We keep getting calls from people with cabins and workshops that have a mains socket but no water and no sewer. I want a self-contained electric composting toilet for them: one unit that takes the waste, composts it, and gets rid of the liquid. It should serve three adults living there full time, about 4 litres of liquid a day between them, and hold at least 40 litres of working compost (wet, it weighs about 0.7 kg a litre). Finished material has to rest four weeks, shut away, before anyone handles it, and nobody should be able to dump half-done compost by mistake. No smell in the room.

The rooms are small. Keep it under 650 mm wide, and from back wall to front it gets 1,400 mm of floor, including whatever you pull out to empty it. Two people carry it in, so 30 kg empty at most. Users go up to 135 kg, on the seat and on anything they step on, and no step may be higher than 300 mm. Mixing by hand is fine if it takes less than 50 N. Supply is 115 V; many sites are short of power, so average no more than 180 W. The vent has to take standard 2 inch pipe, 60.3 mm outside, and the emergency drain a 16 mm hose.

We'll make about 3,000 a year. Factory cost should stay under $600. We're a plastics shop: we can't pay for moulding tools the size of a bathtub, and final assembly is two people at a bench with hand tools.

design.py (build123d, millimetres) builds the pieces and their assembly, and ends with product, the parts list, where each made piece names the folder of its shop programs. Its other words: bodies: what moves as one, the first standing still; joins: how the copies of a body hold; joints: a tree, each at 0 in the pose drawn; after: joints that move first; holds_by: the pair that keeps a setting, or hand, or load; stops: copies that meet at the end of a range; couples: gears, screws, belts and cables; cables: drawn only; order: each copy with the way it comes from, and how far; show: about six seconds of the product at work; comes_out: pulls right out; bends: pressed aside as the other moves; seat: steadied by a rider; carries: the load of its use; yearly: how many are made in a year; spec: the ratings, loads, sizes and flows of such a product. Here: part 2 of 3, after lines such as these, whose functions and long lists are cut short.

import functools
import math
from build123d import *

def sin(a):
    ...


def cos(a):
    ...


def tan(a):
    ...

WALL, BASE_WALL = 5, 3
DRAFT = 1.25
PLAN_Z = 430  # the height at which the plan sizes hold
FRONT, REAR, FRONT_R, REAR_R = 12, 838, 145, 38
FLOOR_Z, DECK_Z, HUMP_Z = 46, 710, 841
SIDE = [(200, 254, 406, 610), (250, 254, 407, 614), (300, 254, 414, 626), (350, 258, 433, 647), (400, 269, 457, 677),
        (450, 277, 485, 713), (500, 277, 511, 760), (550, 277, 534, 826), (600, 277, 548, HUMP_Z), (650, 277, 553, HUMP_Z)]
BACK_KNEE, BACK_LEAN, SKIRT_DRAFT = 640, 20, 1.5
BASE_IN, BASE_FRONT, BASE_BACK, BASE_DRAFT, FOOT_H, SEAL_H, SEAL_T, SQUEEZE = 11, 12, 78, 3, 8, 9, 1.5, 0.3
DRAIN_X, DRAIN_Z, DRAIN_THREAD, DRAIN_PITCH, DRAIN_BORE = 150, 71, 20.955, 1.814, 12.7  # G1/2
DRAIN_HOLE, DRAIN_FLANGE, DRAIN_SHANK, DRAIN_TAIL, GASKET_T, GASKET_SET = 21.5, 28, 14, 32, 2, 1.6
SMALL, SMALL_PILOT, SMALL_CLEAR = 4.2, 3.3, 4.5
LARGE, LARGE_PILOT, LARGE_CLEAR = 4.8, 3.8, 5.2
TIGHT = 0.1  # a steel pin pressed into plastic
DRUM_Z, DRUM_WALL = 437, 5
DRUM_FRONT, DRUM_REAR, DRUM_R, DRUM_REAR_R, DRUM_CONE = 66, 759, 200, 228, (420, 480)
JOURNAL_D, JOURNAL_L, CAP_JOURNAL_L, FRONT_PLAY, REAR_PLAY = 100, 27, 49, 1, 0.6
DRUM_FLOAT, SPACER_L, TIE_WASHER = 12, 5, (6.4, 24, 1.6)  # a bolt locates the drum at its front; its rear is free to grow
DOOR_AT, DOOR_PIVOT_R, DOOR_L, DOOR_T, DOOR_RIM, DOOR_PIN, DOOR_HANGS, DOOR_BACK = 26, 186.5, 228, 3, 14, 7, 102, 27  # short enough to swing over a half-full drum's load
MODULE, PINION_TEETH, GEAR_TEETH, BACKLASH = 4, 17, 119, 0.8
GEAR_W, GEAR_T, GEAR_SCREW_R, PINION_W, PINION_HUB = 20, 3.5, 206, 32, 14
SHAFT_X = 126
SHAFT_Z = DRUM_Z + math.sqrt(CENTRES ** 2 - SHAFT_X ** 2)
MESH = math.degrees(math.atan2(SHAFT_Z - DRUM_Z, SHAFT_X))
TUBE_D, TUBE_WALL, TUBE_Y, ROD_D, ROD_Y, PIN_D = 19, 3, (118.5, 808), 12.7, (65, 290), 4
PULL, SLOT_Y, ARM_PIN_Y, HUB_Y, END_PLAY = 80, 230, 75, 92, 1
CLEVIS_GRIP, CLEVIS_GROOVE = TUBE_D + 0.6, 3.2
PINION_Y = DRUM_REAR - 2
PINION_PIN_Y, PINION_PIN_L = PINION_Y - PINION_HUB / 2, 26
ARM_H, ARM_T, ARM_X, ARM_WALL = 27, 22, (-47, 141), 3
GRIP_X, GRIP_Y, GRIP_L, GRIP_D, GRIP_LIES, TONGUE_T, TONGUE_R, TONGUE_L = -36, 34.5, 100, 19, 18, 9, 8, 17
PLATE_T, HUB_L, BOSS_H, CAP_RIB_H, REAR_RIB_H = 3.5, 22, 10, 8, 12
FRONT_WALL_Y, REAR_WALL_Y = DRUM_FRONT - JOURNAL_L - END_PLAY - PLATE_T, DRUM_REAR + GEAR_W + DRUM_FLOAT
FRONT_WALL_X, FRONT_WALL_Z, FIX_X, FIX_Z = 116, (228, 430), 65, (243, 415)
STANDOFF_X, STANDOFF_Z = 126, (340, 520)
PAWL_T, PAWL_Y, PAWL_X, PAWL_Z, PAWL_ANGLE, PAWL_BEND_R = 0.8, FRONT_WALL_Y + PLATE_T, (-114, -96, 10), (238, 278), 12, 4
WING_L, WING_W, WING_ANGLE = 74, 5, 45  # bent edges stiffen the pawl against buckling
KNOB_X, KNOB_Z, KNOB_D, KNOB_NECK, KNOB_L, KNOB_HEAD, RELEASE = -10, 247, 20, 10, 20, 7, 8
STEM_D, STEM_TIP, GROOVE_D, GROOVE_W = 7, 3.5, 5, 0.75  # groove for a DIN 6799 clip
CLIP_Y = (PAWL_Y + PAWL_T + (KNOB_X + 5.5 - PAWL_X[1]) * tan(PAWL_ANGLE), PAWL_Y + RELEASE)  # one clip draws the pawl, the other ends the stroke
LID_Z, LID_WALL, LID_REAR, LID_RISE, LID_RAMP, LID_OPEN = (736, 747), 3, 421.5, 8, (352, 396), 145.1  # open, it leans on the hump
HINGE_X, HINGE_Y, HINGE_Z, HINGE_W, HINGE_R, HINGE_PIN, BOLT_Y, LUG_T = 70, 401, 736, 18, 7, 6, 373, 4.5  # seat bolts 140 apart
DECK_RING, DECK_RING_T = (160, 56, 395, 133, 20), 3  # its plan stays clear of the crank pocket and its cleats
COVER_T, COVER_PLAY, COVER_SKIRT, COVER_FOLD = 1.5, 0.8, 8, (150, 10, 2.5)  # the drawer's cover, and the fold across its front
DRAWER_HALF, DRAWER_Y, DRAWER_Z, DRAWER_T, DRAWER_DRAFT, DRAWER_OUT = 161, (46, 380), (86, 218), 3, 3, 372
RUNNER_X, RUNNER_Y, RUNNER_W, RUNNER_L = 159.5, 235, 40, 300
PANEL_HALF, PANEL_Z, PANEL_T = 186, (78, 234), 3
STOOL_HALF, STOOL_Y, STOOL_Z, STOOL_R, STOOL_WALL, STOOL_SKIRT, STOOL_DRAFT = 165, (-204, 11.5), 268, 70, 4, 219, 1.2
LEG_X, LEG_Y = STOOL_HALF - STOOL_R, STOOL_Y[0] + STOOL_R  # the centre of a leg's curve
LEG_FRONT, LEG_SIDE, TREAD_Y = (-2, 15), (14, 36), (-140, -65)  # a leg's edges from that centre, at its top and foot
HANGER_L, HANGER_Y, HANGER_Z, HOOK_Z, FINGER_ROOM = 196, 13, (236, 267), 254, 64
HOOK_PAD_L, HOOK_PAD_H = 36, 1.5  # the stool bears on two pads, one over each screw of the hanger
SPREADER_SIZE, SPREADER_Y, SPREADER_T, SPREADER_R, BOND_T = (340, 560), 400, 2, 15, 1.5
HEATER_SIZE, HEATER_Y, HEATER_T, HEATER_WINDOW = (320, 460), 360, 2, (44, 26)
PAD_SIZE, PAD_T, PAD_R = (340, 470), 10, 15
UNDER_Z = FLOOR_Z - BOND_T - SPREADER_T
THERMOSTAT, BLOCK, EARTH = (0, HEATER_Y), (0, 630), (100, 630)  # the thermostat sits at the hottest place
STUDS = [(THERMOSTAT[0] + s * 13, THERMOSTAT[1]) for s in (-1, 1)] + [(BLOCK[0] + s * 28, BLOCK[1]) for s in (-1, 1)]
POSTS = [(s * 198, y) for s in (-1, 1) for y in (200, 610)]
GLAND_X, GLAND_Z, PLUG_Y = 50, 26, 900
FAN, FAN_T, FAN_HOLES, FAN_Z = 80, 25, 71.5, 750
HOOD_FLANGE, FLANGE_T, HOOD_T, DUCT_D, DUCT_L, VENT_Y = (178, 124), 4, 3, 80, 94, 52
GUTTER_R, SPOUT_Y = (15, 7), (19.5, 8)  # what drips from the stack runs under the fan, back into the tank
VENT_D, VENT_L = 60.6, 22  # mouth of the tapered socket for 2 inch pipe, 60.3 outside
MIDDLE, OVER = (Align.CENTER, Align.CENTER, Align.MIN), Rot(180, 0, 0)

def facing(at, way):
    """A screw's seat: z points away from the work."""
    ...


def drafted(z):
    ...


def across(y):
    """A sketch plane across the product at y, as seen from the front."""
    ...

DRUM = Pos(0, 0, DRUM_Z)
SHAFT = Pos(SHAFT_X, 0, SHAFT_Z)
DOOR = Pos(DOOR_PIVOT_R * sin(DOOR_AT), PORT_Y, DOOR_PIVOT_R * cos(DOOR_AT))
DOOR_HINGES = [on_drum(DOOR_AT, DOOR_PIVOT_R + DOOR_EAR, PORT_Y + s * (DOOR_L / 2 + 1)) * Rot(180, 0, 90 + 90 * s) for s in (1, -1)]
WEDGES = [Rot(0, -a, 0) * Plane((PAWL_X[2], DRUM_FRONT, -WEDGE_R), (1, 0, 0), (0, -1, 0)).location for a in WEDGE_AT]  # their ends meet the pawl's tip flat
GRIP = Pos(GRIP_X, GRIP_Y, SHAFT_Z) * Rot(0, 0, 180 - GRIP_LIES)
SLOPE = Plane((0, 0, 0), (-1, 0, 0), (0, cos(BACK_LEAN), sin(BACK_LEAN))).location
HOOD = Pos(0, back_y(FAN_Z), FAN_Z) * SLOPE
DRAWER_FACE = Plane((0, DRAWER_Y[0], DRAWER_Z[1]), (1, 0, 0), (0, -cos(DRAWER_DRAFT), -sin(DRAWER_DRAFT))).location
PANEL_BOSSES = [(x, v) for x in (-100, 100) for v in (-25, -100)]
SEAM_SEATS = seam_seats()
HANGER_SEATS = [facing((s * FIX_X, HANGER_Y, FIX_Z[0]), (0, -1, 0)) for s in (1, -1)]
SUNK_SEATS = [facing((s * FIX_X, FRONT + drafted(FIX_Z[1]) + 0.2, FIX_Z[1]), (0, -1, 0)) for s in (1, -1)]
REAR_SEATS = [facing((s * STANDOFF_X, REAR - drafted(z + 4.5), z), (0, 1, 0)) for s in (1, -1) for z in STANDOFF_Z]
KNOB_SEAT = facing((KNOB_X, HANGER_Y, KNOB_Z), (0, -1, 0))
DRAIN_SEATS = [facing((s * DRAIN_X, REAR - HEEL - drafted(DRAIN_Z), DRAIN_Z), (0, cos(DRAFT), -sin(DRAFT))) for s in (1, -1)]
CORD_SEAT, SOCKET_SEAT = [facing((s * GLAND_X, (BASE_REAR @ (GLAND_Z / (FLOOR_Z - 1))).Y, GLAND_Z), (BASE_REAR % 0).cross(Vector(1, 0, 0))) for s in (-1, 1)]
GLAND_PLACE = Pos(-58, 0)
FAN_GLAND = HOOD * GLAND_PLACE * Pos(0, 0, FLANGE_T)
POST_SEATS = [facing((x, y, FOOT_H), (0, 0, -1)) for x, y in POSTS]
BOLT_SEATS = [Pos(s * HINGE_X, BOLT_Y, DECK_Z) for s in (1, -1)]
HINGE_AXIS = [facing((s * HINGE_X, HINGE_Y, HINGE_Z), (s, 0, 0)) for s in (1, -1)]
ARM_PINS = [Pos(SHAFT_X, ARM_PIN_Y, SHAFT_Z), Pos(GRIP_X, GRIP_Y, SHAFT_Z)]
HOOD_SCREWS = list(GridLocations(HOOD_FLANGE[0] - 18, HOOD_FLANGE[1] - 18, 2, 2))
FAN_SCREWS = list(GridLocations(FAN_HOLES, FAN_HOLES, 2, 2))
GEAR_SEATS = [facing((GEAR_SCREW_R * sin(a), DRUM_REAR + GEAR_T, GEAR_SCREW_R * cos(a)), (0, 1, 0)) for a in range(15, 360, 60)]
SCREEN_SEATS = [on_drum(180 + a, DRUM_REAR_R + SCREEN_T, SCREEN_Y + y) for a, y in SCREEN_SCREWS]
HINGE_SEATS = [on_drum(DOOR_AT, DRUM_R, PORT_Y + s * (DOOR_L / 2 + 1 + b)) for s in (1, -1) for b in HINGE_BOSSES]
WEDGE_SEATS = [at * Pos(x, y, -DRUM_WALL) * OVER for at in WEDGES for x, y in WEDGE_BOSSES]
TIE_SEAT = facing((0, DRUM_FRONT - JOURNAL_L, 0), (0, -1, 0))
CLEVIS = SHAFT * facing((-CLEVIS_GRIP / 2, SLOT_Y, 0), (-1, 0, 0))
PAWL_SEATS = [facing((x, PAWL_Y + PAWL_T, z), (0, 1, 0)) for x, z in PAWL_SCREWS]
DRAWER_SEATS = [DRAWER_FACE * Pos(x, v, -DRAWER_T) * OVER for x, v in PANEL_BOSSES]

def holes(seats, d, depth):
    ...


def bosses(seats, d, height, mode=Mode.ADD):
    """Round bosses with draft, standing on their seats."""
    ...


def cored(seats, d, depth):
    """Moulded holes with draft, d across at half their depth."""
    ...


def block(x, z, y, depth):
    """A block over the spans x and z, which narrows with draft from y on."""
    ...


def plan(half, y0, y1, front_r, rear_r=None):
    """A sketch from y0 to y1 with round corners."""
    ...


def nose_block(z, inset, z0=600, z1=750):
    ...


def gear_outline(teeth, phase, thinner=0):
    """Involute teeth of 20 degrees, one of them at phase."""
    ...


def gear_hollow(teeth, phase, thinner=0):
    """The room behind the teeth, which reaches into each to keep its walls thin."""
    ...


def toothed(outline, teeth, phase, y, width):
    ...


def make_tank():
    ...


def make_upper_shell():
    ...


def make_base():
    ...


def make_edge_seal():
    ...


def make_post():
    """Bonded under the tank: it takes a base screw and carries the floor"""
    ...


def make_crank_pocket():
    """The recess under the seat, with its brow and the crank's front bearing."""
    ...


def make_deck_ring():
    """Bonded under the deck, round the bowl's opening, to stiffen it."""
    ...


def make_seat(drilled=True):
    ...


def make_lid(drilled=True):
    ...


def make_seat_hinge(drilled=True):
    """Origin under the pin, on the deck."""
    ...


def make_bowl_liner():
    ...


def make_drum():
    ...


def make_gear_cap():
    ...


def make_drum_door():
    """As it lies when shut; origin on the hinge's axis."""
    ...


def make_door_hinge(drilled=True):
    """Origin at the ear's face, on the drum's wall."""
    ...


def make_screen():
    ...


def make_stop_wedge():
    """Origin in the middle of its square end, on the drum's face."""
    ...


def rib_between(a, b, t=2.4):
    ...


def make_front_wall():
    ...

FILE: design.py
def make_rear_wall():
    y0, y1 = REAR_WALL_Y, REAR_WALL_Y + PLATE_T
    (low, high), x = STANDOFF_Z, STANDOFF_X
    shaft, spots = (SHAFT_X, SHAFT_Z), [(s * x, z) for s in (1, -1) for z in STANDOFF_Z]
    with BuildPart() as p:
        with BuildSketch(across(y0)) as s:
            Polygon((-x - 26, low - 26), (x + 26, low - 26), (x + 26, SHAFT_Z + 26), (x - 20, SHAFT_Z + 26), (-x - 26, high + 20), align=None)
            fillet(s.vertices(), 24)
        extrude(amount=-PLATE_T, taper=1)
        for a, b in [(spots[i], spots[j]) for i, j in ((0, 1), (2, 3), (0, 2), (1, 3), (0, 3), (1, 2))] + [(spots[1], shaft), (spots[3], shaft)]:
            with BuildSketch(across(y1)):
                rib_between(a, b)
            extrude(amount=-REAR_RIB_H, taper=1)
        cones = [facing((u, y0, z), (0, 1, 0)) for u, z in spots]
        bosses(cones, 36, 50)
        inside = Plane((0, REAR - WALL, PLAN_Z), z_dir=(0, -cos(DRAFT), sin(DRAFT)))
        split(bisect_by=inside)
        for cone, (u, z) in zip(cones, spots):
            depth = REAR - WALL - drafted(z) - PLATE_T - y0
            bosses([cone], 29.5, depth, Mode.SUBTRACT)
            bosses([cone * Pos(0, 0, depth) * OVER], 10.5, 15)
        cored(REAR_SEATS, LARGE_PILOT, 20.5)
        for way, length in ((-1, GEAR_W - GEAR_T - CAP_RIB_H), (1, PLATE_T + REAR_RIB_H)):  # the cap's journal slides right through this hub
            bosses([facing((0, y0, DRUM_Z), (0, way, 0))], JOURNAL_D + 8, length)
            bosses([facing((0, y0 + way * length, DRUM_Z), (0, -way, 0))], JOURNAL_D + 2 * (REAR_PLAY + length * tan(0.6)), length, Mode.SUBTRACT)
        bosses([facing((SHAFT_X, y1, SHAFT_Z), (0, 1, 0))], TUBE_D + 8, TUBE_Y[1] - y1)
        bosses([facing((SHAFT_X, y0, SHAFT_Z), (0, -1, 0))], TUBE_D + 8, y0 - PINION_Y - PINION_W - END_PLAY)
        bosses([facing((SHAFT_X, PINION_Y + PINION_W, SHAFT_Z), (0, 1, 0))], TUBE_D + 0.8, TUBE_Y[1] - PINION_Y - PINION_W + 0.1, Mode.SUBTRACT)
    return p.part


def make_pawl():
    root, bend, tip = PAWL_X
    with BuildPart() as p:
        with BuildSketch(Plane.XY.offset(PAWL_Z[0])):
            with BuildLine():
                y = PAWL_Y + PAWL_T / 2
                FilletPolyline((root, y), (bend, y), (tip, y + (tip - bend) * tan(PAWL_ANGLE)), radius=PAWL_BEND_R + PAWL_T / 2)
            trace(line_width=PAWL_T)
        extrude(amount=PAWL_Z[1] - PAWL_Z[0])
        end = Plane((tip, y + (tip - bend) * tan(PAWL_ANGLE), PAWL_Z[1]), (0, 0, 1), (-cos(PAWL_ANGLE), -sin(PAWL_ANGLE), 0))
        with BuildPart(mode=Mode.PRIVATE) as wing:
            with BuildSketch(end):
                with BuildLine():
                    edge = Line((-1, 0), (1, 0))
                    arc = JernArc(edge @ 1, edge % 1, PAWL_BEND_R + PAWL_T / 2, -WING_ANGLE)
                    PolarLine(arc @ 1, WING_W, -WING_ANGLE)
                trace(line_width=PAWL_T)
            extrude(amount=WING_L, dir=end.z_dir)
        add([wing.part, wing.part.mirror(Plane.XY.offset(sum(PAWL_Z) / 2))])
        holes(PAWL_SEATS, SMALL_CLEAR, 2)
        holes([facing((KNOB_X, PAWL_Y + PAWL_T / 2 + (KNOB_X - bend) * tan(PAWL_ANGLE), KNOB_Z), (-sin(PAWL_ANGLE), cos(PAWL_ANGLE), 0))], STEM_D + 1.5, 2)
    return p.part


def make_release_knob():
    """Along z, from the shoulder that rests on the hanger."""
    grooves, r, neck = [HANGER_Y - y for y in CLIP_Y], STEM_D / 2, KNOB_L - KNOB_HEAD
    with BuildPart() as p:
        with BuildSketch(Plane.XZ):
            Polygon((0, grooves[0] - STEM_TIP), (r, grooves[0] - STEM_TIP), (r, 0), (KNOB_NECK / 2, 0), (KNOB_NECK / 2, neck),
                    (KNOB_D / 2, neck + 3), (KNOB_D / 2, KNOB_L - 1), (KNOB_D / 2 - 1, KNOB_L), (0, KNOB_L), align=None)
            with Locations(*[(GROOVE_D / 2, z) for z in grooves]):
                Rectangle(r, GROOVE_W, align=(Align.MIN, Align.MAX), mode=Mode.SUBTRACT)
        revolve(axis=Axis.Z)
    return p.part


# ---- Drive; origins on the shaft's axis

def make_shaft():
    with BuildPart() as p:
        with BuildSketch(across(TUBE_Y[0])):
            Circle(TUBE_D / 2)
            Circle(TUBE_D / 2 - TUBE_WALL, mode=Mode.SUBTRACT)
        extrude(amount=TUBE_Y[0] - TUBE_Y[1])
        with BuildSketch(Plane.YZ):  # the crank's pin drives it, and slides in these slots
            with Locations((SLOT_Y - PULL / 2, 0)):
                SlotCenterToCenter(PULL - 0.2, PIN_D + 0.2)
        extrude(amount=TUBE_D, both=True, mode=Mode.SUBTRACT)
        holes([facing((0, PINION_PIN_Y, 0), (1, 0, 0))], PIN_D - 0.02, TUBE_D)
    return p.part


def make_crank_rod():
    with BuildPart() as p:
        with BuildSketch(across(ROD_Y[0])):
            Circle(ROD_D / 2)
        extrude(amount=ROD_Y[0] - ROD_Y[1])
        holes([facing((0, SLOT_Y, 0), (1, 0, 0))], PIN_D + 0.1, ROD_D)
        holes([Pos(0, ARM_PIN_Y)], PIN_D + 0.03, ROD_D)  # the pin slides through, and grips in the arm on both sides
    return p.part


def make_pinion(drilled=True):
    y0, y1, phase = PINION_Y, PINION_Y + PINION_W, MESH + 180 + 180 / PINION_TEETH
    fore, aft = (lambda y, way=way: [facing((0, y, 0), (0, way, 0))] for way in (-1, 1))
    with BuildPart() as p:
        add(toothed(gear_outline, PINION_TEETH, phase, y0, PINION_W))
        add(toothed(gear_hollow, PINION_TEETH, phase, y1, 3 - PINION_W), mode=Mode.SUBTRACT)
        bosses(aft(y0), TUBE_D + 6.5, PINION_W)
        bosses(fore(y0), TUBE_D + 7, PINION_HUB)
        cored(aft(y1), TUBE_D - 0.4, PINION_W)
        cored(fore(y0 - PINION_HUB), TUBE_D - 0.4, PINION_HUB)
        if drilled:
            holes(aft(y0), TUBE_D + 0.1, PINION_W + 1)
            holes([facing((0, PINION_PIN_Y, 0), (1, 0, 0))], PIN_D - TIGHT, 14)
    return p.part


def make_crank_arm(drilled=True):
    low, high, fork = SHAFT_Z - ARM_H / 2, SHAFT_Z + ARM_H / 2, TONGUE_T / 2 + 0.2
    room, hub = nose_block(SHAFT_Z, ARM_WALL - 1), facing((SHAFT_X, HUB_Y, SHAFT_Z), (0, 1, 0))
    ribs = [GRIP_X + TONGUE_R + 3 + k * 28 for k in range(6)]
    cells = [((a, b - 1.2), (low + ARM_WALL, high - ARM_WALL)) for a, b in zip(ribs, ribs[1:])]  # cored
    for x, gap in (((ARM_X[0] + ARM_WALL, ribs[0] - 1.2), fork + 1.5), ((ribs[-1], ARM_X[1] - ARM_WALL), 0.9)):
        cells += [(x, (low + ARM_WALL - 0.5, SHAFT_Z - gap)), (x, (SHAFT_Z + gap, high - ARM_WALL + 0.5))]
    with BuildPart() as p:
        add(nose_block(SHAFT_Z, -1) - nose_block(SHAFT_Z, ARM_T - 1))
        add(block(ARM_X, (low, high), 100, -90), mode=Mode.INTERSECT)
        add([block(x, z, 100, -90) & room for x, z in cells], mode=Mode.SUBTRACT)
        with BuildPart():
            bosses([hub * Pos(0, 0, -45)], ROD_D + 6, 45)
            add(nose_block(SHAFT_Z, 0), mode=Mode.INTERSECT)
        with BuildPart(mode=Mode.SUBTRACT):
            bosses([hub * OVER], ROD_D + 0.65, 45)
            add(room, mode=Mode.INTERSECT)
        add(block((GRIP_X - 30, GRIP_X + TONGUE_R + 0.2), (SHAFT_Z - fork, SHAFT_Z + fork), GRIP_Y - 15, 30), mode=Mode.SUBTRACT)
        if drilled:
            holes(ARM_PINS, PIN_D - TIGHT, ARM_H)
    return p.part

def make_crank_grip(drilled=True):
    """Along x from its pivot."""
    r, axis = TONGUE_R, facing((TONGUE_L, 0, 0), (1, 0, 0))
    heel = [Vector(r, v).rotate(Axis.Z, GRIP_LIES - 180) for v in (0, 4.5)]  # it stops the folded grip
    with BuildPart() as p:
        with BuildSketch():
            Circle(r)
            Polygon((0, r), heel[0], heel[1], (0, -r), (TONGUE_L, -r), (TONGUE_L, r), align=None)
        extrude(amount=TONGUE_T / 2, both=True)
        with BuildSketch(Plane.YZ.offset(TONGUE_L)):
            Rectangle(2 * r, TONGUE_T)
        extrude(amount=-40, taper=0.55, mode=Mode.INTERSECT)
        bosses([axis], GRIP_D, GRIP_L - TONGUE_L)
        bosses([facing((GRIP_L, 0, 0), (-1, 0, 0))], GRIP_D - 6.5, GRIP_L - TONGUE_L - 3, Mode.SUBTRACT)
        with BuildSketch(Plane.YZ.offset(TONGUE_L + 3)):  # the tongue is cored
            Rectangle(2 * r - 6, TONGUE_T - 5.6)
        extrude(amount=-TONGUE_L - 7, taper=0.6, mode=Mode.SUBTRACT)
        fillet(p.faces().sort_by(Axis.X)[-1].outer_wire().edges(), 1.5)
        if drilled:
            Hole(PIN_D / 2 + 0.15)
    return p.part


# ---- Drawer and footstool

def drawer_body(inset, above=0):
    grow = above * tan(DRAWER_DRAFT) - inset
    with BuildPart() as p:
        with BuildSketch(Plane.XY.offset(DRAWER_Z[1] + above)):
            add(plan(DRAWER_HALF + grow, DRAWER_Y[0] - grow, DRAWER_Y[1] + grow, 30 + grow))
        extrude(amount=DRAWER_Z[0] + inset - DRAWER_Z[1] - above, taper=DRAWER_DRAFT)
        fillet(p.edges().group_by(Axis.Z)[0], 14 - inset)
    return p.part


def make_drawer():
    with BuildPart() as p:
        add(drawer_body(0))
        add(drawer_body(DRAWER_T), mode=Mode.SUBTRACT)
        holes(DRAWER_SEATS, SMALL_CLEAR, 5)
    return p.part


def cover_body(inset):
    """The drawer's cover, set in; the fold turns drips away from the collar of the drawer's front."""
    grow, (w, l, high) = COVER_PLAY + COVER_T - inset, COVER_FOLD
    with BuildPart() as p:
        with BuildSketch(Plane.XY.offset(DRAWER_Z[1] - COVER_SKIRT)):
            add(plan(DRAWER_HALF + grow, DRAWER_Y[0] - grow, DRAWER_Y[1] + grow, 30 + grow))
        extrude(amount=COVER_SKIRT + COVER_T - inset, taper=1)
        fillet(p.edges().group_by(Axis.Z)[-1], 2 - inset)
        with BuildSketch(Plane.XY.offset(DRAWER_Z[1] - 1)):
            with Locations((0, DRAWER_Y[0] + 12)):
                RectangleRounded(w - 2 * inset, l - 2 * inset, 4 - inset)
        extrude(amount=1 + COVER_T - inset + high, taper=10)
    return p.part


def make_drawer_cover():
    """It lies on the drawer's rim; its skirt is cut away over the collar of the drawer's front."""
    with BuildPart() as p:
        add(cover_body(0))
        add(cover_body(COVER_T), mode=Mode.SUBTRACT)
        with Locations((0, DRAWER_Y[0], DRAWER_Z[1] - 1)):
            Box(116, 20, 20, align=(Align.CENTER, Align.CENTER, Align.MAX), mode=Mode.SUBTRACT)
    return p.part


def tank_front(grow):
    """The tank's front, grown, as the drawer's face sees it."""
    with BuildPart() as p:
        for z in (20, 300):
            with BuildSketch(Plane.XY.offset(z)):
                add(plan(SIDE[0][1] + grow - drafted(z), FRONT - grow + drafted(z), 250, FRONT_R + grow, 10))
        loft(ruled=True)
    return DRAWER_FACE.inverse() * p.part

def make_drawer_front():
    """Origin on the drawer's face, at its rim."""
    low, high = (z - DRAWER_Z[1] + 1.5 for z in PANEL_Z)
    seats = [Pos(x, v) for x, v in PANEL_BOSSES]
    with BuildPart() as p:
        with BuildSketch():
            add(plan(PANEL_HALF, low, high, 8, 20))
            with BuildSketch(mode=Mode.SUBTRACT) as pull:  # finger opening
                with Locations((0, high - 40)):
                    Ellipse(46, 34)
                    Rectangle(100, 40, align=(Align.CENTER, Align.MIN), mode=Mode.SUBTRACT)
                fillet(pull.vertices(), 6)
        extrude(amount=50, both=True)
        add(tank_front(0.15 + PANEL_T), mode=Mode.INTERSECT)
        add(tank_front(0.15), mode=Mode.SUBTRACT)
        with BuildPart():
            with Locations(*seats):
                Cone(3.9, 4.3, 40, align=MIDDLE)
            cored([at * OVER for at in seats], SMALL_PILOT - 0.3, 40)
            for grow, taper, mode in ((1.4, -0.55, Mode.ADD), (0, 0.55, Mode.SUBTRACT)):  # a collar shuts the finger room off from the chamber
                with BuildSketch():
                    add(plan(50 + grow, high - 78 - grow, high - 21 + grow, 8 + grow))
                extrude(amount=40, taper=taper, mode=mode)
            add(tank_front(1), mode=Mode.INTERSECT)
    return p.part


def runner_section():
    """Outline and hollow, from the foot of the guide lip inward."""
    high, t = DRAWER_Z[0] - FLOOR_Z - WALL, 2.5
    return [(0, 0), (0, high + 24), (-t, high + 24), (-t, high), (-RUNNER_W, high), (-RUNNER_W, 0)], [(-t, t), (-t, high - t), (t - RUNNER_W, high - t), (t - RUNNER_W, t)]


def make_runner():
    outline, hollow = runner_section()
    with BuildPart() as p:
        with BuildSketch(Plane.XZ):
            Polygon(*outline, align=None)
            Polygon(*hollow, align=None, mode=Mode.SUBTRACT)
        extrude(amount=RUNNER_L / 2, both=True)
    return p.part


def stool_body(inset):
    grow = STOOL_Z * tan(STOOL_DRAFT) - inset
    with BuildPart() as p:
        with BuildSketch() as outline:  # its back follows the tank
            add(plan(STOOL_HALF + grow, STOOL_Y[0] - grow, 60, STOOL_R + grow, 5))
            add(plan(SIDE[0][1] + 1 - grow, STOOL_Y[1] + grow, 400, FRONT_R + 4 - grow), mode=Mode.SUBTRACT)
            fillet(outline.vertices().group_by(Axis.Y)[-1], 6 + grow)
        extrude(amount=STOOL_Z - inset, taper=STOOL_DRAFT)
        fillet(p.edges().group_by(Axis.Z)[-1], 5.5 - inset)
    return p.part


def stool_windows():
    """What is open between the legs, behind them, and for the hanger."""
    with BuildPart() as p:
        with BuildSketch(Plane.XZ) as front:
            top, foot = (LEG_X + x for x in LEG_FRONT)
            Polygon((-foot, -1), (foot, -1), (top, STOOL_SKIRT), (-top, STOOL_SKIRT), align=None)
            fillet(front.vertices().group_by(Axis.Y)[-1], 30)
        extrude(amount=300)
        with BuildSketch(Plane.YZ) as side:
            top, foot = (LEG_Y - y for y in LEG_SIDE)
            Polygon((foot, -1), (50, -1), (50, STOOL_SKIRT), (top, STOOL_SKIRT), align=None)
            fillet(side.vertices().sort_by_distance((LEG_Y, STOOL_SKIRT))[0], 30)
        extrude(amount=210, both=True)
        with BuildSketch(across(0)):  # the rear wall hooks into the hanger
            with Locations((0, STOOL_SKIRT)):
                Trapezoid(2 * STOOL_HALF - 24, HOOK_Z + HOOK_PAD_H - STOOL_SKIRT, 60, align=(Align.CENTER, Align.MIN))
            with Locations(*[(s * FIX_X, HOOK_Z + HOOK_PAD_H) for s in (1, -1)]):
                Trapezoid(HOOK_PAD_L, HOOK_PAD_H, 45, rotation=180, align=(Align.CENTER, Align.MIN), mode=Mode.SUBTRACT)
        extrude(amount=-50)
    return p.part


def make_footstool():
    ceiling = STOOL_Z - STOOL_WALL
    with BuildPart() as p:
        add(stool_body(0))
        with BuildSketch():  # the feet spread
            with Locations((LEG_X, LEG_Y), (-LEG_X, LEG_Y)):
                Circle(STOOL_R + 15)
        extrude(amount=3, taper=10)
        add(stool_body(STOOL_WALL), mode=Mode.SUBTRACT)
        ribs = [((-STOOL_HALF + 2, v), (STOOL_HALF - 2, v), 38) for v in (-140, -100, -60, -20)]
        ribs += [((u, STOOL_Y[0] + 2), (u, -20), 30) for u in (-55, 0, 55)] + [((u, STOOL_Y[0] + 4), (u, STOOL_Y[1] - 2.5), 30) for u in (-108, 108)]
        for a, b, deep in ribs:
            with BuildSketch(Plane.XY.offset(ceiling + 1)):
                rib_between(a, b, 2.8)
            extrude(amount=-deep, taper=0.6)
        add(stool_windows(), mode=Mode.SUBTRACT)
        for s in (1, -1):  # a rib stiffens each leg
            leg = Pos(s * LEG_X, LEG_Y) * Rot(0, 0, -90 + s * 40)
            for z, t, r0, r1 in ((80, 1, STOOL_R - 11, STOOL_R + 1.5), (ceiling + 1, 4.3, STOOL_R - 24, STOOL_R - 2.7)):
                with BuildSketch(Plane.XY.offset(z)):
                    with Locations(leg * Pos((r0 + r1) / 2, 0)):
                        Rectangle(r1 - r0, t)
            loft(ruled=True)
        with BuildSketch(Plane.XY.offset(STOOL_Z)):
            with Locations(*[(0, v) for v in TREAD_Y]):
                SlotOverall(270, 5)
        extrude(amount=-0.8, taper=30, mode=Mode.SUBTRACT)
    return p.part


def hanger_section():
    """y, z. Its back lies on the tank's sloping front."""
    (z0, z1), lip = HANGER_Z, STOOL_Y[1] - STOOL_WALL - 1.5
    return [(FRONT + drafted(z0), z0), (FRONT + drafted(z1), z1), (HANGER_Y, z1), (HANGER_Y, HOOK_Z), (lip, HOOK_Z), (lip, HOOK_Z + 8),
            (lip - 2.5, HOOK_Z + 8), (lip - 2.5, HOOK_Z - 3), (HANGER_Y, HOOK_Z - 3), (HANGER_Y, z0)]


def make_stool_hanger():
    with BuildPart() as p:
        with BuildSketch(Plane.YZ):
            Polygon(*hanger_section(), align=None)
        extrude(amount=HANGER_L / 2, both=True)
        with Locations(KNOB_SEAT):  # the hook is cut away round the knob
            Box(FINGER_ROOM, FINGER_ROOM, 20, align=MIDDLE, mode=Mode.SUBTRACT)
        holes(HANGER_SEATS, LARGE_CLEAR, 5)
        holes([KNOB_SEAT], STEM_D + 0.5, 5)
    return p.part


# ---- Heat and air

def make_heat_spreader():
    with BuildPart() as p:
        with BuildSketch():
            with Locations((0, SPREADER_Y)):
                RectangleRounded(*SPREADER_SIZE, SPREADER_R)
        extrude(amount=SPREADER_T)
        holes([Pos(*at) for at in STUDS], 3, 3)
        holes([Pos(*EARTH)], 4, 3)
    return p.part


def make_bond_sheet():
    """It lets the floor grow more than the spreader."""
    with BuildPart() as p:
        with BuildSketch():
            RectangleRounded(*SPREADER_SIZE, SPREADER_R)
        extrude(amount=BOND_T)
    return p.part


def pad_outline():
    """Corners, with a slot for the thermostat and its wires."""
    (w, l), (u, v) = ([size / 2 for size in pair] for pair in (PAD_SIZE, HEATER_WINDOW))
    return [(-w, -l), (w, -l), (w, l), (u, l), (u, -v - 5), (-u, -v - 5), (-u, l), (-w, l)]


def make_insulation():
    """It presses the heater and spreader up."""
    with BuildPart() as p:
        with BuildSketch() as s:
            Polygon(*pad_outline(), align=None)
            fillet(s.vertices(), PAD_R)
        extrude(amount=PAD_T)
    return p.part


def hood_body(inset):
    """A level duct from the fan to the socket, with a gutter that falls toward the tank."""
    with BuildPart() as p:
        bosses([facing((0, -20, 0), (0, 1, 0))], DUCT_D - 2 * inset, DUCT_L + 20 - inset)
        fillet(p.edges().sort_by(Axis.Y)[-1], 6 - inset)
        with Locations(facing((0, -20, HOOD_T - DUCT_D / 2), (0, 1, 0))):
            Cone(GUTTER_R[0] - inset, GUTTER_R[1] - inset, DUCT_L + 12 - inset, align=MIDDLE)
    return p.part


def make_vent_hood(drilled=True):
    """It carries the fan and takes the stack; origin on the shell's back."""
    top = Pos(0, VENT_Y, DUCT_D / 2 + VENT_L)
    with BuildPart() as p:
        bosses([Pos(0, VENT_Y, 10)], VENT_D + 6.5, top.position.Z - 10)
        bosses([top * OVER], VENT_D, top.position.Z - 10, Mode.SUBTRACT)
        add(hood_body(0))
        with BuildPart():
            with BuildSketch(across(-25)):
                RectangleRounded(HOOD_FLANGE[0], HOOD_FLANGE[1] * cos(BACK_LEAN) + 1, 9)
            extrude(amount=-55, taper=1)
            split(bisect_by=Plane(SLOPE).offset(FLANGE_T), keep=Keep.BOTTOM)
        split(bisect_by=Plane(SLOPE))
        with BuildPart():  # the spout reaches through the shell
            bosses([facing((0, SPOUT_Y[0], HOOD_T - DUCT_D / 2), (0, -1, 0))], 25, SPOUT_Y[0] - SPOUT_Y[1])
            add(block((-20, 20), (-60, -DUCT_D / 2 - 2), SPOUT_Y[0], -20), mode=Mode.INTERSECT)
        add(hood_body(HOOD_T), mode=Mode.SUBTRACT)
        with BuildSketch(Plane.XY.offset(DUCT_D / 2 + 1)):  # a grille keeps fingers from the fan
            with Locations((0, VENT_Y)):
                Circle(VENT_D / 2 - 2.5)
                with GridLocations(1, 11.5, 1, 4):
                    Rectangle(VENT_D, 2, mode=Mode.SUBTRACT)
        extrude(amount=-20, taper=0.6, mode=Mode.SUBTRACT)
        if drilled:
            holes([SLOPE * at for at in HOOD_SCREWS + FAN_SCREWS], SMALL_CLEAR, FLANGE_T + 1)
            holes([SLOPE * GLAND_PLACE], 12.5, FLANGE_T + 1)
    return p.part


# ---- Bought parts

def turned(*outline):
    with BuildPart() as p:
        with BuildSketch(Plane.XZ):
            Polygon(*outline, align=None)
        revolve(axis=Axis.Z)
    return p.part


@functools.cache
def make_screw(d, length):
    r, head = d / 2, 0.95 * d
    return turned((0, -length), (0.1 * d, -length), (r, 0.8 * d - length), (r, 0), (head, 0), (head, 0.48 * d), (0.62 * d, 0.83 * d), (0, 0.83 * d))


def make_sunk_screw(d, length):
    return turned((0, -length), (0.15, -length), (d / 2, 1.2 * d - length), (d / 2, -d / 2), (d, 0), (0, 0))


def make_bolt(d, length):
    return turned((0, -length), (d / 2, -length), (d / 2, 0), (d, 0), (d, d / 3), (0.6 * d, 0.77 * d), (0, 0.77 * d))


def make_screw_cap():
    with BuildPart() as p:
        Cylinder(7, 6, align=MIDDLE)
        fillet(p.edges().sort_by(Axis.Z)[-1], 4)
        Hole(0.95 * SMALL - 0.02, 4)
    return p.part


def make_nut(d, flats, high):
    with BuildPart() as p:
        with BuildSketch():
            RegularPolygon(flats / 2, 6, major_radius=False)
            Circle(d / 2, mode=Mode.SUBTRACT)
        extrude(amount=high)
    return p.part


def make_washer(bore, outside, thick):
    return turned((bore / 2, 0), (outside / 2, 0), (outside / 2, thick), (bore / 2, thick))


def make_pin(d, length):
    return turned((0, 0), (d / 2, 0), (d / 2, length), (0, length))


def make_clip(groove, outside, thick):
    with BuildPart() as p:
        add(make_washer(groove, outside, thick))
        Box(0.84 * groove, 8, 2, align=(Align.CENTER, Align.MIN, Align.CENTER), mode=Mode.SUBTRACT)
    return p.part


def make_clevis_pin():
    r, g, end = PIN_D / 2, CLEVIS_GROOVE / 2, -CLEVIS_GRIP - 0.65
    return turned((0, end - 2), (r, end - 2), (r, end), (g, end), (g, -CLEVIS_GRIP), (r, -CLEVIS_GRIP), (r, 0), (3.5, 0), (3.5, 1.5), (0, 1.5))


def make_gland(thread):
    with BuildPart() as p:
        add(turned((0, -thread), (6, -thread), (6, 5.5), (8.4, 5.5), (8.4, 16), (6, 22), (0, 22)))
        add(make_nut(12, 15, 3.5))
    return p.part


def make_fan_socket():
    return turned((0, -12), (6, -12), (6, 0), (8.5, 0), (8.5, 3), (6, 3), (6, 11), (0, 11))


def make_fan_plug():
    return turned((6, 3), (9, 3), (9, 16), (7.5, 16), (7.5, 34), (5, 42), (0, 42), (0, 11), (6, 11))


def make_overflow_fitting():
    r, t, flange = DRAIN_BORE / 2, DRAIN_THREAD / 2, DRAIN_FLANGE / 2
    return turned((r, -DRAIN_SHANK), (t, -DRAIN_SHANK), (t, 0), (flange, 0), (flange, 6), (8, 6), (8, 24), (8.6, 24), (7.6, DRAIN_TAIL), (r, DRAIN_TAIL))


def make_overflow_cap():
    """Origin on the end of the hose tail."""
    return turned((7.9, -22), (10.4, -22), (10.4, 1.5), (9.4, 2.5), (0, 2.5), (0, 0), (7.9, 0))


def make_fan():
    with BuildPart() as p:
        with BuildSketch():
            RectangleRounded(FAN, FAN, 4)
            Circle(FAN / 2 - 2, mode=Mode.SUBTRACT)
        extrude(amount=-FAN_T)
        Cylinder(19, FAN_T - 2, align=(Align.CENTER, Align.CENTER, Align.MAX))
        with PolarLocations(28, 4):
            Box(22, 4, 3, align=(Align.CENTER, Align.CENTER, Align.MAX))
        with Locations((0, 0, -FAN_T / 2)), PolarLocations(27, 5):
            Box(18, 26, 1.5, rotation=(40, 0, 0))
        holes(FAN_SCREWS, SMALL_CLEAR, FAN_T + 1)
    return p.part


def make_heater():
    with BuildPart() as p:
        Box(*HEATER_SIZE, HEATER_T, align=MIDDLE)
        Box(*HEATER_WINDOW, HEATER_T, align=MIDDLE, mode=Mode.SUBTRACT)
    return p.part


def make_thermostat():
    with BuildPart() as p:
        with BuildSketch():
            SlotOverall(34, 12)
        extrude(amount=1)
        Cylinder(8, 12, align=MIDDLE)
        with Locations((0, 0, 12)), GridLocations(10, 1, 2, 1):
            Box(0.8, 6.3, 8, align=MIDDLE)
        holes(GridLocations(26, 1, 2, 1), 3.4, 2)
    return p.part


def make_terminal_block():
    with BuildPart() as p:
        Box(66, 20, 4, align=MIDDLE)
        Box(44, 20, 16, align=MIDDLE)
        holes(GridLocations(56, 1, 2, 1), 3.4, 5)
    return p.part


def make_earth_tag():
    with BuildPart() as p:
        add(make_washer(4.3, 8, 0.8))
        with Locations((0, 3, 0)):
            Box(4, 14, 0.8, align=(Align.CENTER, Align.MIN, Align.MIN))
    return p.part


def make_plug():
    with BuildPart() as p:
        Box(26, 36, 22, align=MIDDLE)
        fillet(p.edges(), 4)
        with Locations((-6.35, 25, 8), (6.35, 25, 8)):  # NEMA 5-15
            Box(1.5, 18, 6.3)
        with Locations((0, 27, 17)):
            Cylinder(2.4, 22, rotation=(90, 0, 0))
    return p.part


# ---- Assembly

def under(x, y, gap=0):
    """Hanging under the heat spreader."""
    return Pos(x, y, UNDER_Z - gap) * OVER


if __name__ == "__main__":
    locknut, hinge, door_hinge, wedge = make_nut(12, 18, 6), make_seat_hinge(), make_door_hinge(), make_stop_wedge()
    cap, post, runner, pad, fitting = make_screw_cap(), make_post(), make_runner(), make_insulation(), make_overflow_fitting()
    assembly = Compound(children=[
        Location() * make_tank(),  # Tank-1
        Location() * make_upper_shell(),  # Upper shell-1
        Location() * make_base(),  # Base-1
        Location() * make_edge_seal(),  # Edge seal-1
        *[Pos(x, y, FOOT_H + BASE_WALL) * post for x, y in POSTS],  # Post
        *[at * make_screw(LARGE, 19) for at in POST_SEATS],  # Base screw
        *[at * make_screw(SMALL, 19) for at in SEAM_SEATS],  # Seam screw
        *[at * Pos(0, 0, 0.2) * cap for at in SEAM_SEATS],  # Screw cap
        *[at * Pos(0, 0, GASKET_SET) * fitting for at in DRAIN_SEATS],  # Overflow fitting
        *[at * Pos(0, 0, (GASKET_SET - GASKET_T) / 2) * make_washer(21, DRAIN_FLANGE, GASKET_T) for at in DRAIN_SEATS],  # Overflow gasket
        *[at * Pos(0, 0, -WALL) * OVER * make_nut(DRAIN_THREAD, 26, 6) for at in DRAIN_SEATS],  # Overflow nut
        DRAIN_SEATS[1] * Pos(0, 0, GASKET_SET + DRAIN_TAIL) * make_overflow_cap(),  # Overflow cap-1
        Location() * make_crank_pocket(),  # Crank pocket-1
        Pos(0, 0, DECK_Z - WALL - DECK_RING_T) * make_deck_ring(),  # Deck ring-1
        Location() * make_seat(),  # Seat-1
        Location() * make_lid(),  # Lid-1
        *[Pos(s * HINGE_X, HINGE_Y, DECK_Z) * hinge for s in (1, -1)],  # Seat hinge
        *[at * Pos(0, 0, -15) * make_pin(HINGE_PIN, 30) for at in HINGE_AXIS],  # Hinge pin
        *[at * Pos(0, 0, 4) * make_bolt(6, 25) for at in BOLT_SEATS],  # Seat bolt
        *[at * Pos(0, 0, -WALL - DECK_RING_T) * OVER * make_washer(6.4, 12, 1.6) for at in BOLT_SEATS],  # Seat washer
        *[at * Pos(0, 0, -WALL - DECK_RING_T - 1.6) * OVER * make_nut(6, 10, 7) for at in BOLT_SEATS],  # Seat nut
        Location() * make_bowl_liner(),  # Bowl liner-1
        DRUM * make_drum(),  # Drum-1
        DRUM * TIE_SEAT * make_washer(6.4, 10, SPACER_L),  # Drum spacer-1

        *[DRUM * TIE_SEAT * Pos(0, 0, z) * make_washer(*TIE_WASHER) for z in (SPACER_L, -DRUM_WALL - TIE_WASHER[2])],  # Drum washer
        DRUM * TIE_SEAT * Pos(0, 0, SPACER_L + TIE_WASHER[2]) * make_bolt(6, 25),  # Drum bolt-1
        DRUM * TIE_SEAT * Pos(0, 0, -DRUM_WALL - TIE_WASHER[2]) * OVER * make_nut(6, 10, 7),  # Drum nut-1
        DRUM * make_gear_cap(),  # Gear cap-1
        *[DRUM * at * make_screw(LARGE, 16) for at in GEAR_SEATS],  # Gear screw
        DRUM * make_screen(),  # Screen-1
        *[DRUM * at * make_screw(SMALL, 9.5) for at in SCREEN_SEATS],  # Screen screw
        DRUM * DOOR * Rot(0, -DOOR_HANGS, 0) * make_drum_door(),  # Drum door-1
        *[DRUM * at * door_hinge for at in DOOR_HINGES],  # Door hinge
        *[DRUM * at * make_screw(SMALL, 16) for at in HINGE_SEATS],  # Door screw
        *[DRUM * at * wedge for at in WEDGES],  # Stop wedge
        *[DRUM * at * make_screw(SMALL, 13) for at in WEDGE_SEATS],  # Wedge screw
        Location() * make_front_wall(),  # Front bearing wall-1
        *[at * make_sunk_screw(4, 20) for at in SUNK_SEATS],  # Front wall screw
        Location() * make_rear_wall(),  # Rear bearing wall-1
        *[at * make_screw(LARGE, 19) for at in REAR_SEATS],  # Rear wall screw
        Location() * make_pawl(),  # Pawl-1
        *[at * make_screw(SMALL, 13) for at in PAWL_SEATS],  # Pawl screw
        KNOB_SEAT * make_release_knob(),  # Release knob-1
        *[across(y + 0.7).location * Pos(KNOB_X, KNOB_Z) * make_clip(GROOVE_D, 11, 0.7) for y in CLIP_Y],  # Knob clip

        SHAFT * make_shaft(),  # Shaft-1
        SHAFT * make_pinion(),  # Pinion-1
        SHAFT * facing((-PINION_PIN_L / 2, PINION_PIN_Y, 0), (1, 0, 0)) * make_pin(PIN_D, PINION_PIN_L),  # Pinion pin-1
        SHAFT * make_crank_rod(),  # Crank rod-1
        CLEVIS * make_clevis_pin(),  # Drive pin-1
        SHAFT * Plane((CLEVIS_GRIP / 2, SLOT_Y, 0), (0, -1, 0), (1, 0, 0)).location * make_clip(CLEVIS_GROOVE, 7, 0.6),  # Drive clip-1
        Location() * make_crank_arm(),  # Crank arm-1
        GRIP * make_crank_grip(),  # Crank grip-1
        *[at * Pos(0, 0, -12) * make_pin(PIN_D, 24) for at in ARM_PINS],  # Crank pin
        *[Rot(0, 0, a) * Pos(RUNNER_X, s * RUNNER_Y, FLOOR_Z + WALL) * runner for a, s in ((0, 1), (180, -1))],  # Runner
        Location() * make_drawer(),  # Drawer-1
        Location() * make_drawer_cover(),  # Drawer cover-1
        DRAWER_FACE * make_drawer_front(),  # Drawer front-1
        *[at * make_screw(SMALL, 16) for at in DRAWER_SEATS],  # Drawer screw
        Location() * make_stool_hanger(),  # Stool hanger-1
        *[at * make_screw(LARGE, 22) for at in HANGER_SEATS],  # Hanger screw
        Location() * make_footstool(),  # Footstool-1
        Pos(0, SPREADER_Y, FLOOR_Z - BOND_T) * make_bond_sheet(),  # Bond sheet-1
        Pos(0, 0, UNDER_Z) * make_heat_spreader(),  # Heat spreader-1
        under(0, HEATER_Y) * make_heater(),  # Heater-1
        *[Pos(0, HEATER_Y, FOOT_H + BASE_WALL + k * PAD_T) * pad for k in range(3)],  # Insulation
        under(*THERMOSTAT) * make_thermostat(),  # Thermostat-1
        under(*BLOCK) * make_terminal_block(),  # Terminal block-1
        *[under(*at, -SPREADER_T) * make_pin(3, 12) for at in STUDS],  # Stud
        *[under(*at, gap) * make_nut(3, 5.5, 2.4) for at, gap in zip(STUDS, (1, 1, 4, 4))],  # Stud nut
        under(*EARTH, -SPREADER_T) * make_pin(4, 12),  # Earth stud-1
        under(*EARTH) * Rot(0, 0, 180) * make_earth_tag(),  # Earth tag-1
        under(*EARTH, 0.8) * make_nut(4, 7, 5),  # Earth nut-1
        CORD_SEAT * make_gland(8),  # Cable gland-1
        SOCKET_SEAT * make_fan_socket(),  # Fan socket-1
        SOCKET_SEAT * make_fan_plug(),  # Fan plug-1
        FAN_GLAND * make_gland(12),  # Fan gland-1
        *[at * Pos(0, 0, -t) * OVER * locknut for at, t in ((CORD_SEAT, BASE_WALL), (SOCKET_SEAT, BASE_WALL), (FAN_GLAND, FLANGE_T))],  # Gland nut
        Pos(-GLAND_X, PLUG_Y) * make_plug(),  # Plug-1
        Pos(HOOD.position) * make_vent_hood(),  # Vent hood-1
        *[HOOD * at * Pos(0, 0, FLANGE_T) * make_screw(SMALL, 13) for at in HOOD_SCREWS],  # Hood screw
        HOOD * make_fan(),  # Fan-1
        *[HOOD * at * Pos(0, 0, -FAN_T) * OVER * make_bolt(4, 35) for at in FAN_SCREWS],  # Fan screw
        *[HOOD * at * Pos(0, 0, FLANGE_T) * make_nut(4, 7, 5) for at in FAN_SCREWS],  # Fan nut
    ])


# ---- Product

def copies(name, count):
    return [f"{name}-{k + 1}" for k in range(count)]


def way(place):
    return list(place.z_axis.direction)


def put(names, side, travel):
    return {"put": [names] if isinstance(names, str) else names, "from": side, "travel": travel}


def driven(name, seats, travel=30):
    """Each copy goes in along its own seat."""
    return [put(copy, way(at), travel) for copy, at in zip(copies(name, len(seats)), seats)]


def made(material, finish):
    return {"material": material, "finish": finish}


def tapping(d, length):
    return {"bought": f"TAPPING {d}x{length}", "finish": "stainless steel"}


def thread(male, d, pitch, start, end):
    return {"male": male, "d": d, "pitch": pitch, "from": [0, 0, start], "to": [0, 0, end]}


def cable(d, colour, *points):
    return {"d": d, "finish": f"{colour} rubber", "through": [["frame", list(at), list(to)] for at, to in points]}


WHITE, BLACK, GREY, STEEL = "#e6e6e1 plastic", "black plastic", "grey plastic", "stainless steel"
UP, DOWN, FORE, AFT, RIGHT, LEFT = [0, 0, 1], [0, 0, -1], [0, -1, 0], [0, 1, 0], [1, 0, 0], [-1, 0, 0]
MADE = {
    "Tank": made("ABS", WHITE), "Upper shell": made("ABS", WHITE), "Base": made("ABS V0", WHITE), "Post": made("ABS", WHITE),
    "Crank pocket": made("ABS", WHITE), "Seat": made("PP", WHITE), "Lid": made("PP", WHITE), "Seat hinge": made("PA6", WHITE),
    "Bowl liner": made("ABS", BLACK), "Drum": made("HDPE", BLACK), "Gear cap": made("PP", GREY), "Screen": made("stainless steel 304", STEEL),
    "Drum door": made("PP", GREY), "Door hinge": made("PA6", WHITE), "Stop wedge": made("acetal (POM)", WHITE),
    "Front bearing wall": made("ABS", WHITE), "Rear bearing wall": made("ABS", WHITE),
    "Pawl": {**made("stainless spring steel 301", STEEL), "flexible": True}, "Release knob": made("stainless steel 303", STEEL),
    "Shaft": made("stainless steel 304", STEEL), "Pinion": made("acetal (POM)", WHITE), "Crank rod": made("stainless steel 304", STEEL),
    "Crank arm": made("PA6-GF30", WHITE), "Crank grip": made("PA6-GF30", WHITE), "Runner": made("ABS", WHITE), "Drawer": made("HDPE", BLACK),
    "Drawer front": made("ABS", WHITE), "Stool hanger": made("aluminium 6063-T6", "aluminium"), "Footstool": made("PP", WHITE),
    "Heat spreader": made("aluminium 5052-H32", "aluminium"), "Insulation": made("felt", "yellow felt"), "Vent hood": made("ABS V0", WHITE),
    "Bond sheet": made("rubber", "grey rubber"), "Deck ring": made("aluminium 5052-H32", "aluminium"), "Drawer cover": made("HDPE", BLACK),
}
STOW = {"pull": PULL, "grip": 90 + GRIP_LIES}
TURN = 360 * GEAR_TEETH / PINION_TEETH
CORD_END = (-GLAND_X, 700, GLAND_Z)
WAYS = {name: [(BLOCK[0] + x, BLOCK[1] + y, UNDER_Z - 10) for y in (10, -10)] for name, x in (("live", -14), ("neutral", 0))}
TABS = [(THERMOSTAT[0] + x, THERMOSTAT[1], UNDER_Z - 20) for x in (5, -5)]
HEATER_ENDS = [(x, HEATER_Y + size[1] / 2, UNDER_Z - HEATER_T / 2) for x, size in ((-14, HEATER_WINDOW), (0, HEATER_SIZE))]
FAN_IN = way(FAN_GLAND * OVER)

product = {
    "name": "Self-contained electric composting toilet",
    "yearly": 3000,
    "pieces": {
        **{name: {"folder": name.lower().replace(" ", "_"), **piece} for name, piece in MADE.items()},
        "Edge seal": {"bought": "EPDM edge trim, U section 6 x 9 for 3 mm sheet", "material": "rubber EPDM", "finish": "black rubber"},
        "Screw cap": {"bought": "push-on cover cap 14 mm for pan-head screws", "material": "PP", "finish": WHITE},
        "Overflow fitting": {"bought": "bulkhead hose tail G1/2 x 16 mm", "material": "PA6", "finish": WHITE, "threads": [thread(True, DRAIN_THREAD, DRAIN_PITCH, 0, -DRAIN_SHANK)]},
        "Overflow nut": {"bought": "back nut G1/2", "material": "PA6", "finish": WHITE, "threads": [thread(False, DRAIN_THREAD, DRAIN_PITCH, 0, 6)]},
        "Overflow gasket": {"bought": "EPDM flat washer 21 x 28 x 2", "material": "rubber EPDM", "finish": "black rubber"},
        "Overflow cap": {"bought": "EPDM blanking cap for a 16 mm hose tail", "material": "rubber EPDM", "finish": "black rubber"},
        **{name: {"bought": size, "material": "stainless steel 304", "finish": STEEL} for name, size in {
            "Drum spacer": "spacer 6.4 x 10 x 5", "Drum washer": "penny washer 6.4 x 24 x 1.6", "Drive pin": "grooved clevis pin 4 mm, grip 19.6"}.items()},
        "Base screw": tapping(LARGE, 19), "Seam screw": tapping(SMALL, 19), "Gear screw": tapping(LARGE, 16), "Screen screw": tapping(SMALL, 9.5),
        "Door screw": tapping(SMALL, 16), "Wedge screw": tapping(SMALL, 13), "Rear wall screw": tapping(LARGE, 19), "Pawl screw": tapping(SMALL, 13),
        "Drawer screw": tapping(SMALL, 16), "Hanger screw": tapping(LARGE, 22), "Hood screw": tapping(SMALL, 13),
        **{name: {"bought": size, "finish": STEEL} for name, size in {
            "Front wall screw": "WOOD 4x20", "Hinge pin": "ISO2338 6x30", "Seat bolt": "ISO7045 M6x25", "Seat washer": "ISO7089 M6", "Seat nut": "ISO7040 M6",
            "Fan screw": "ISO7045 M4x35", "Fan nut": "ISO10511 M4", "Knob clip": "DIN6799 5", "Pinion pin": "ISO2338 4x26", "Drive clip": "DIN6799 3.2", "Crank pin": "ISO2338 4x24",
            "Drum bolt": "ISO7045 M6x25", "Drum nut": "ISO7040 M6",
            "Stud": "STUD M3x12", "Stud nut": "ISO4032 M3", "Earth stud": "STUD M4x12", "Earth nut": "ISO10511 M4", "Gland nut": "ISO4035 M12x1.5"}.items()},
        "Cable gland": {"bought": "GLAND M12"},
        "Fan gland": {"bought": "cable gland M12 x 1.5, long thread", "material": "PA6", "finish": BLACK, "threads": [thread(True, 12, 1.5, 0, -12)]},
        "Fan socket": {"bought": "panel socket M12, 2-way, 250 V 4 A, IP67", "material": "PA6 V0", "finish": BLACK, "threads": [thread(True, 12, 1.5, 0, -12), thread(True, 12, 1, 3, 11)]},
        "Fan plug": {"bought": "cable connector M12, 2-way, 250 V 4 A, IP67", "material": "PA6 V0", "finish": BLACK, "threads": [thread(False, 12, 1, 3, 11)]},
        "Heater": {"bought": "self-adhesive foil heater 115 V 270 W with thermal fuse 84 C", "material": "aluminium", "finish": "aluminium", "grams": 220},
        "Thermostat": {"bought": "bimetal thermostat 250 V 10 A, opens at 60 C", "material": "bakelite", "finish": BLACK, "grams": 8},
        "Terminal block": {"bought": "terminal block 3-way 250 V 16 A", "material": "PA6 V0", "finish": WHITE, "grams": 25},
        "Earth tag": {"bought": "ring terminal M4", "material": "copper", "finish": "tin"},
        "Plug": {"bought": "3-pin mains plug NEMA 5-15P (2P+E, with earth pin) on a 3-core cord SVT 18/3", "material": "PVC", "finish": BLACK, "grams": 40},
        "Fan": {"bought": "axial fan 80 x 80 x 25, 115 V 15 W, potted IP68, impedance protected, double insulated, with sheathed 2-core lead", "material": "PBT-GF30 V0", "finish": BLACK, "grams": 260},
    },
    "bodies": {
        "frame": ["Tank-1"],
        "drum": ["Drum-1", "Gear cap-1", "Screen-1", *copies("Stop wedge", 3), *copies("Gear screw", 6), *copies("Screen screw", 4),
                 *copies("Door hinge", 2), *copies("Door screw", 4), *copies("Wedge screw", 9), "Drum spacer-1", *copies("Drum washer", 2), "Drum bolt-1", "Drum nut-1"],
        "door": ["Drum door-1"],
        "shaft": ["Shaft-1", "Pinion-1", "Pinion pin-1"],
        "crank": ["Crank rod-1", "Crank arm-1", "Drive pin-1", "Drive clip-1", *copies("Crank pin", 2)],
        "grip": ["Crank grip-1"],
        "knob": ["Release knob-1", *copies("Knob clip", 2)],
        "seat": ["Seat-1"],
        "lid": ["Lid-1"],
        "drawer": ["Drawer-1", "Drawer front-1", "Drawer cover-1", *copies("Drawer screw", 4)],
        "stool": ["Footstool-1"],
    },
    "joins": [
        *[[name, "Tank-1", "glue"] for name in ("Bond sheet-1", *copies("Post", 4), *copies("Runner", 2))],
        ["Heat spreader-1", "Bond sheet-1", "glue"], ["Overflow cap-1", "Overflow fitting-2", "press"],
        ["Deck ring-1", "Upper shell-1", "glue"], ["Drawer cover-1", "Drawer-1", "rests"],
        ["Crank pocket-1", "Upper shell-1", "glue"], ["Heater-1", "Heat spreader-1", "glue"], ["Bowl liner-1", "Upper shell-1", "rests"],
        *[[name, "Heat spreader-1", "press"] for name in (*copies("Stud", 4), "Earth stud-1")],
        *[[a, b, "press"] for a, b in zip(copies("Screw cap", 6) + copies("Hinge pin", 2), copies("Seam screw", 6) + copies("Seat hinge", 2))],
        ["Pinion pin-1", "Shaft-1", "press"], ["Pinion pin-1", "Pinion-1", "press"], ["Drive clip-1", "Drive pin-1", "snap"],
        ["Crank pin-1", "Crank arm-1", "press"], ["Crank pin-2", "Crank arm-1", "press"],
        *[[clip, "Release knob-1", "snap"] for clip in copies("Knob clip", 2)],
        *[[a, b, "glue"] for a, b in zip(copies("Insulation", 3), ["Base-1", *copies("Insulation", 2)])],
    ],
    "joints": [
        {"name": "lid", "type": "hinge", "on": "frame", "moves": "lid", "at": [0, HINGE_Y, HINGE_Z], "axis": LEFT, "range": [0, LID_OPEN]},
        {"name": "seat", "type": "hinge", "on": "frame", "moves": "seat", "at": [0, HINGE_Y, HINGE_Z], "axis": LEFT, "range": [0, LID_OPEN], "after": {"lid": LID_OPEN}},
        {"name": "crank", "type": "hinge", "on": "frame", "moves": "shaft", "at": [SHAFT_X, REAR_WALL_Y, SHAFT_Z], "axis": AFT, "after": STOW, "holds_by": "hand"},
        {"name": "pull", "type": "slide", "on": "shaft", "moves": "crank", "at": [SHAFT_X, SLOT_Y, SHAFT_Z], "axis": FORE, "range": [0, PULL], "holds_by": "hand"},
        {"name": "grip", "type": "hinge", "on": "crank", "moves": "grip", "at": [GRIP_X, GRIP_Y, SHAFT_Z], "axis": UP, "range": [0, STOW["grip"]], "after": {"pull": PULL}, "holds_by": "hand"},
        {"name": "drum", "type": "hinge", "on": "frame", "moves": "drum", "at": [0, DRUM_REAR, DRUM_Z], "axis": AFT},
        {"name": "door", "type": "hinge", "on": "drum", "moves": "door", "at": list((DRUM * DOOR).position), "axis": AFT, "range": [-DOOR_BACK, DOOR_HANGS], "holds_by": "load"},
        {"name": "release", "type": "slide", "on": "frame", "moves": "knob", "at": [KNOB_X, HANGER_Y, KNOB_Z], "axis": FORE, "range": [0, RELEASE]},
        {"name": "stool", "type": "slide", "on": "frame", "moves": "stool", "at": [0, STOOL_Y[1], HOOK_Z], "axis": [0, -0.12, 1], "range": [0, 260], "comes_out": True},
        {"name": "drawer", "type": "slide", "on": "frame", "moves": "drawer", "at": [0, DRAWER_Y[0], DRAWER_Z[0]], "axis": FORE, "range": [0, DRAWER_OUT], "comes_out": True, "after": {"stool": 260}},
    ],
    "stops": [
        {"joint": "lid", "at": 0, "between": ["Lid-1", "Seat-1"]}, {"joint": "lid", "at": LID_OPEN, "between": ["Lid-1", "Upper shell-1"]},
        {"joint": "seat", "at": 0, "between": ["Seat-1", "Upper shell-1"]}, {"joint": "seat", "at": LID_OPEN, "between": ["Seat-1", "Lid-1"]},
        {"joint": "pull", "at": 0, "between": ["Crank arm-1", "Crank pocket-1"]}, {"joint": "pull", "at": PULL, "between": ["Drive pin-1", "Shaft-1"]},
        *[{"joint": "grip", "at": at, "between": ["Crank grip-1", "Crank arm-1"]} for at in (0, STOW["grip"])],
        *[{"joint": "door", "at": at, "between": ["Drum door-1", "Drum-1"]} for at in (-DOOR_BACK, DOOR_HANGS)],
        {"joint": "release", "at": 0, "between": ["Release knob-1", "Stool hanger-1"]}, {"joint": "release", "at": RELEASE, "between": ["Knob clip-2", "Front bearing wall-1"]},
        {"joint": "drawer", "at": 0, "between": ["Drawer front-1", "Tank-1"]},
    ],
    "couples": [{"follows": "drum", "drive": "crank", "ratio": -PINION_TEETH / GEAR_TEETH, "between": ["Gear cap-1", "Pinion-1"]}],
    "bends": [*[["Pawl-1", name] for name in copies("Stop wedge", 3)], ["Pawl-1", "Knob clip-1"], ["Pawl-1", "Release knob-1"]],
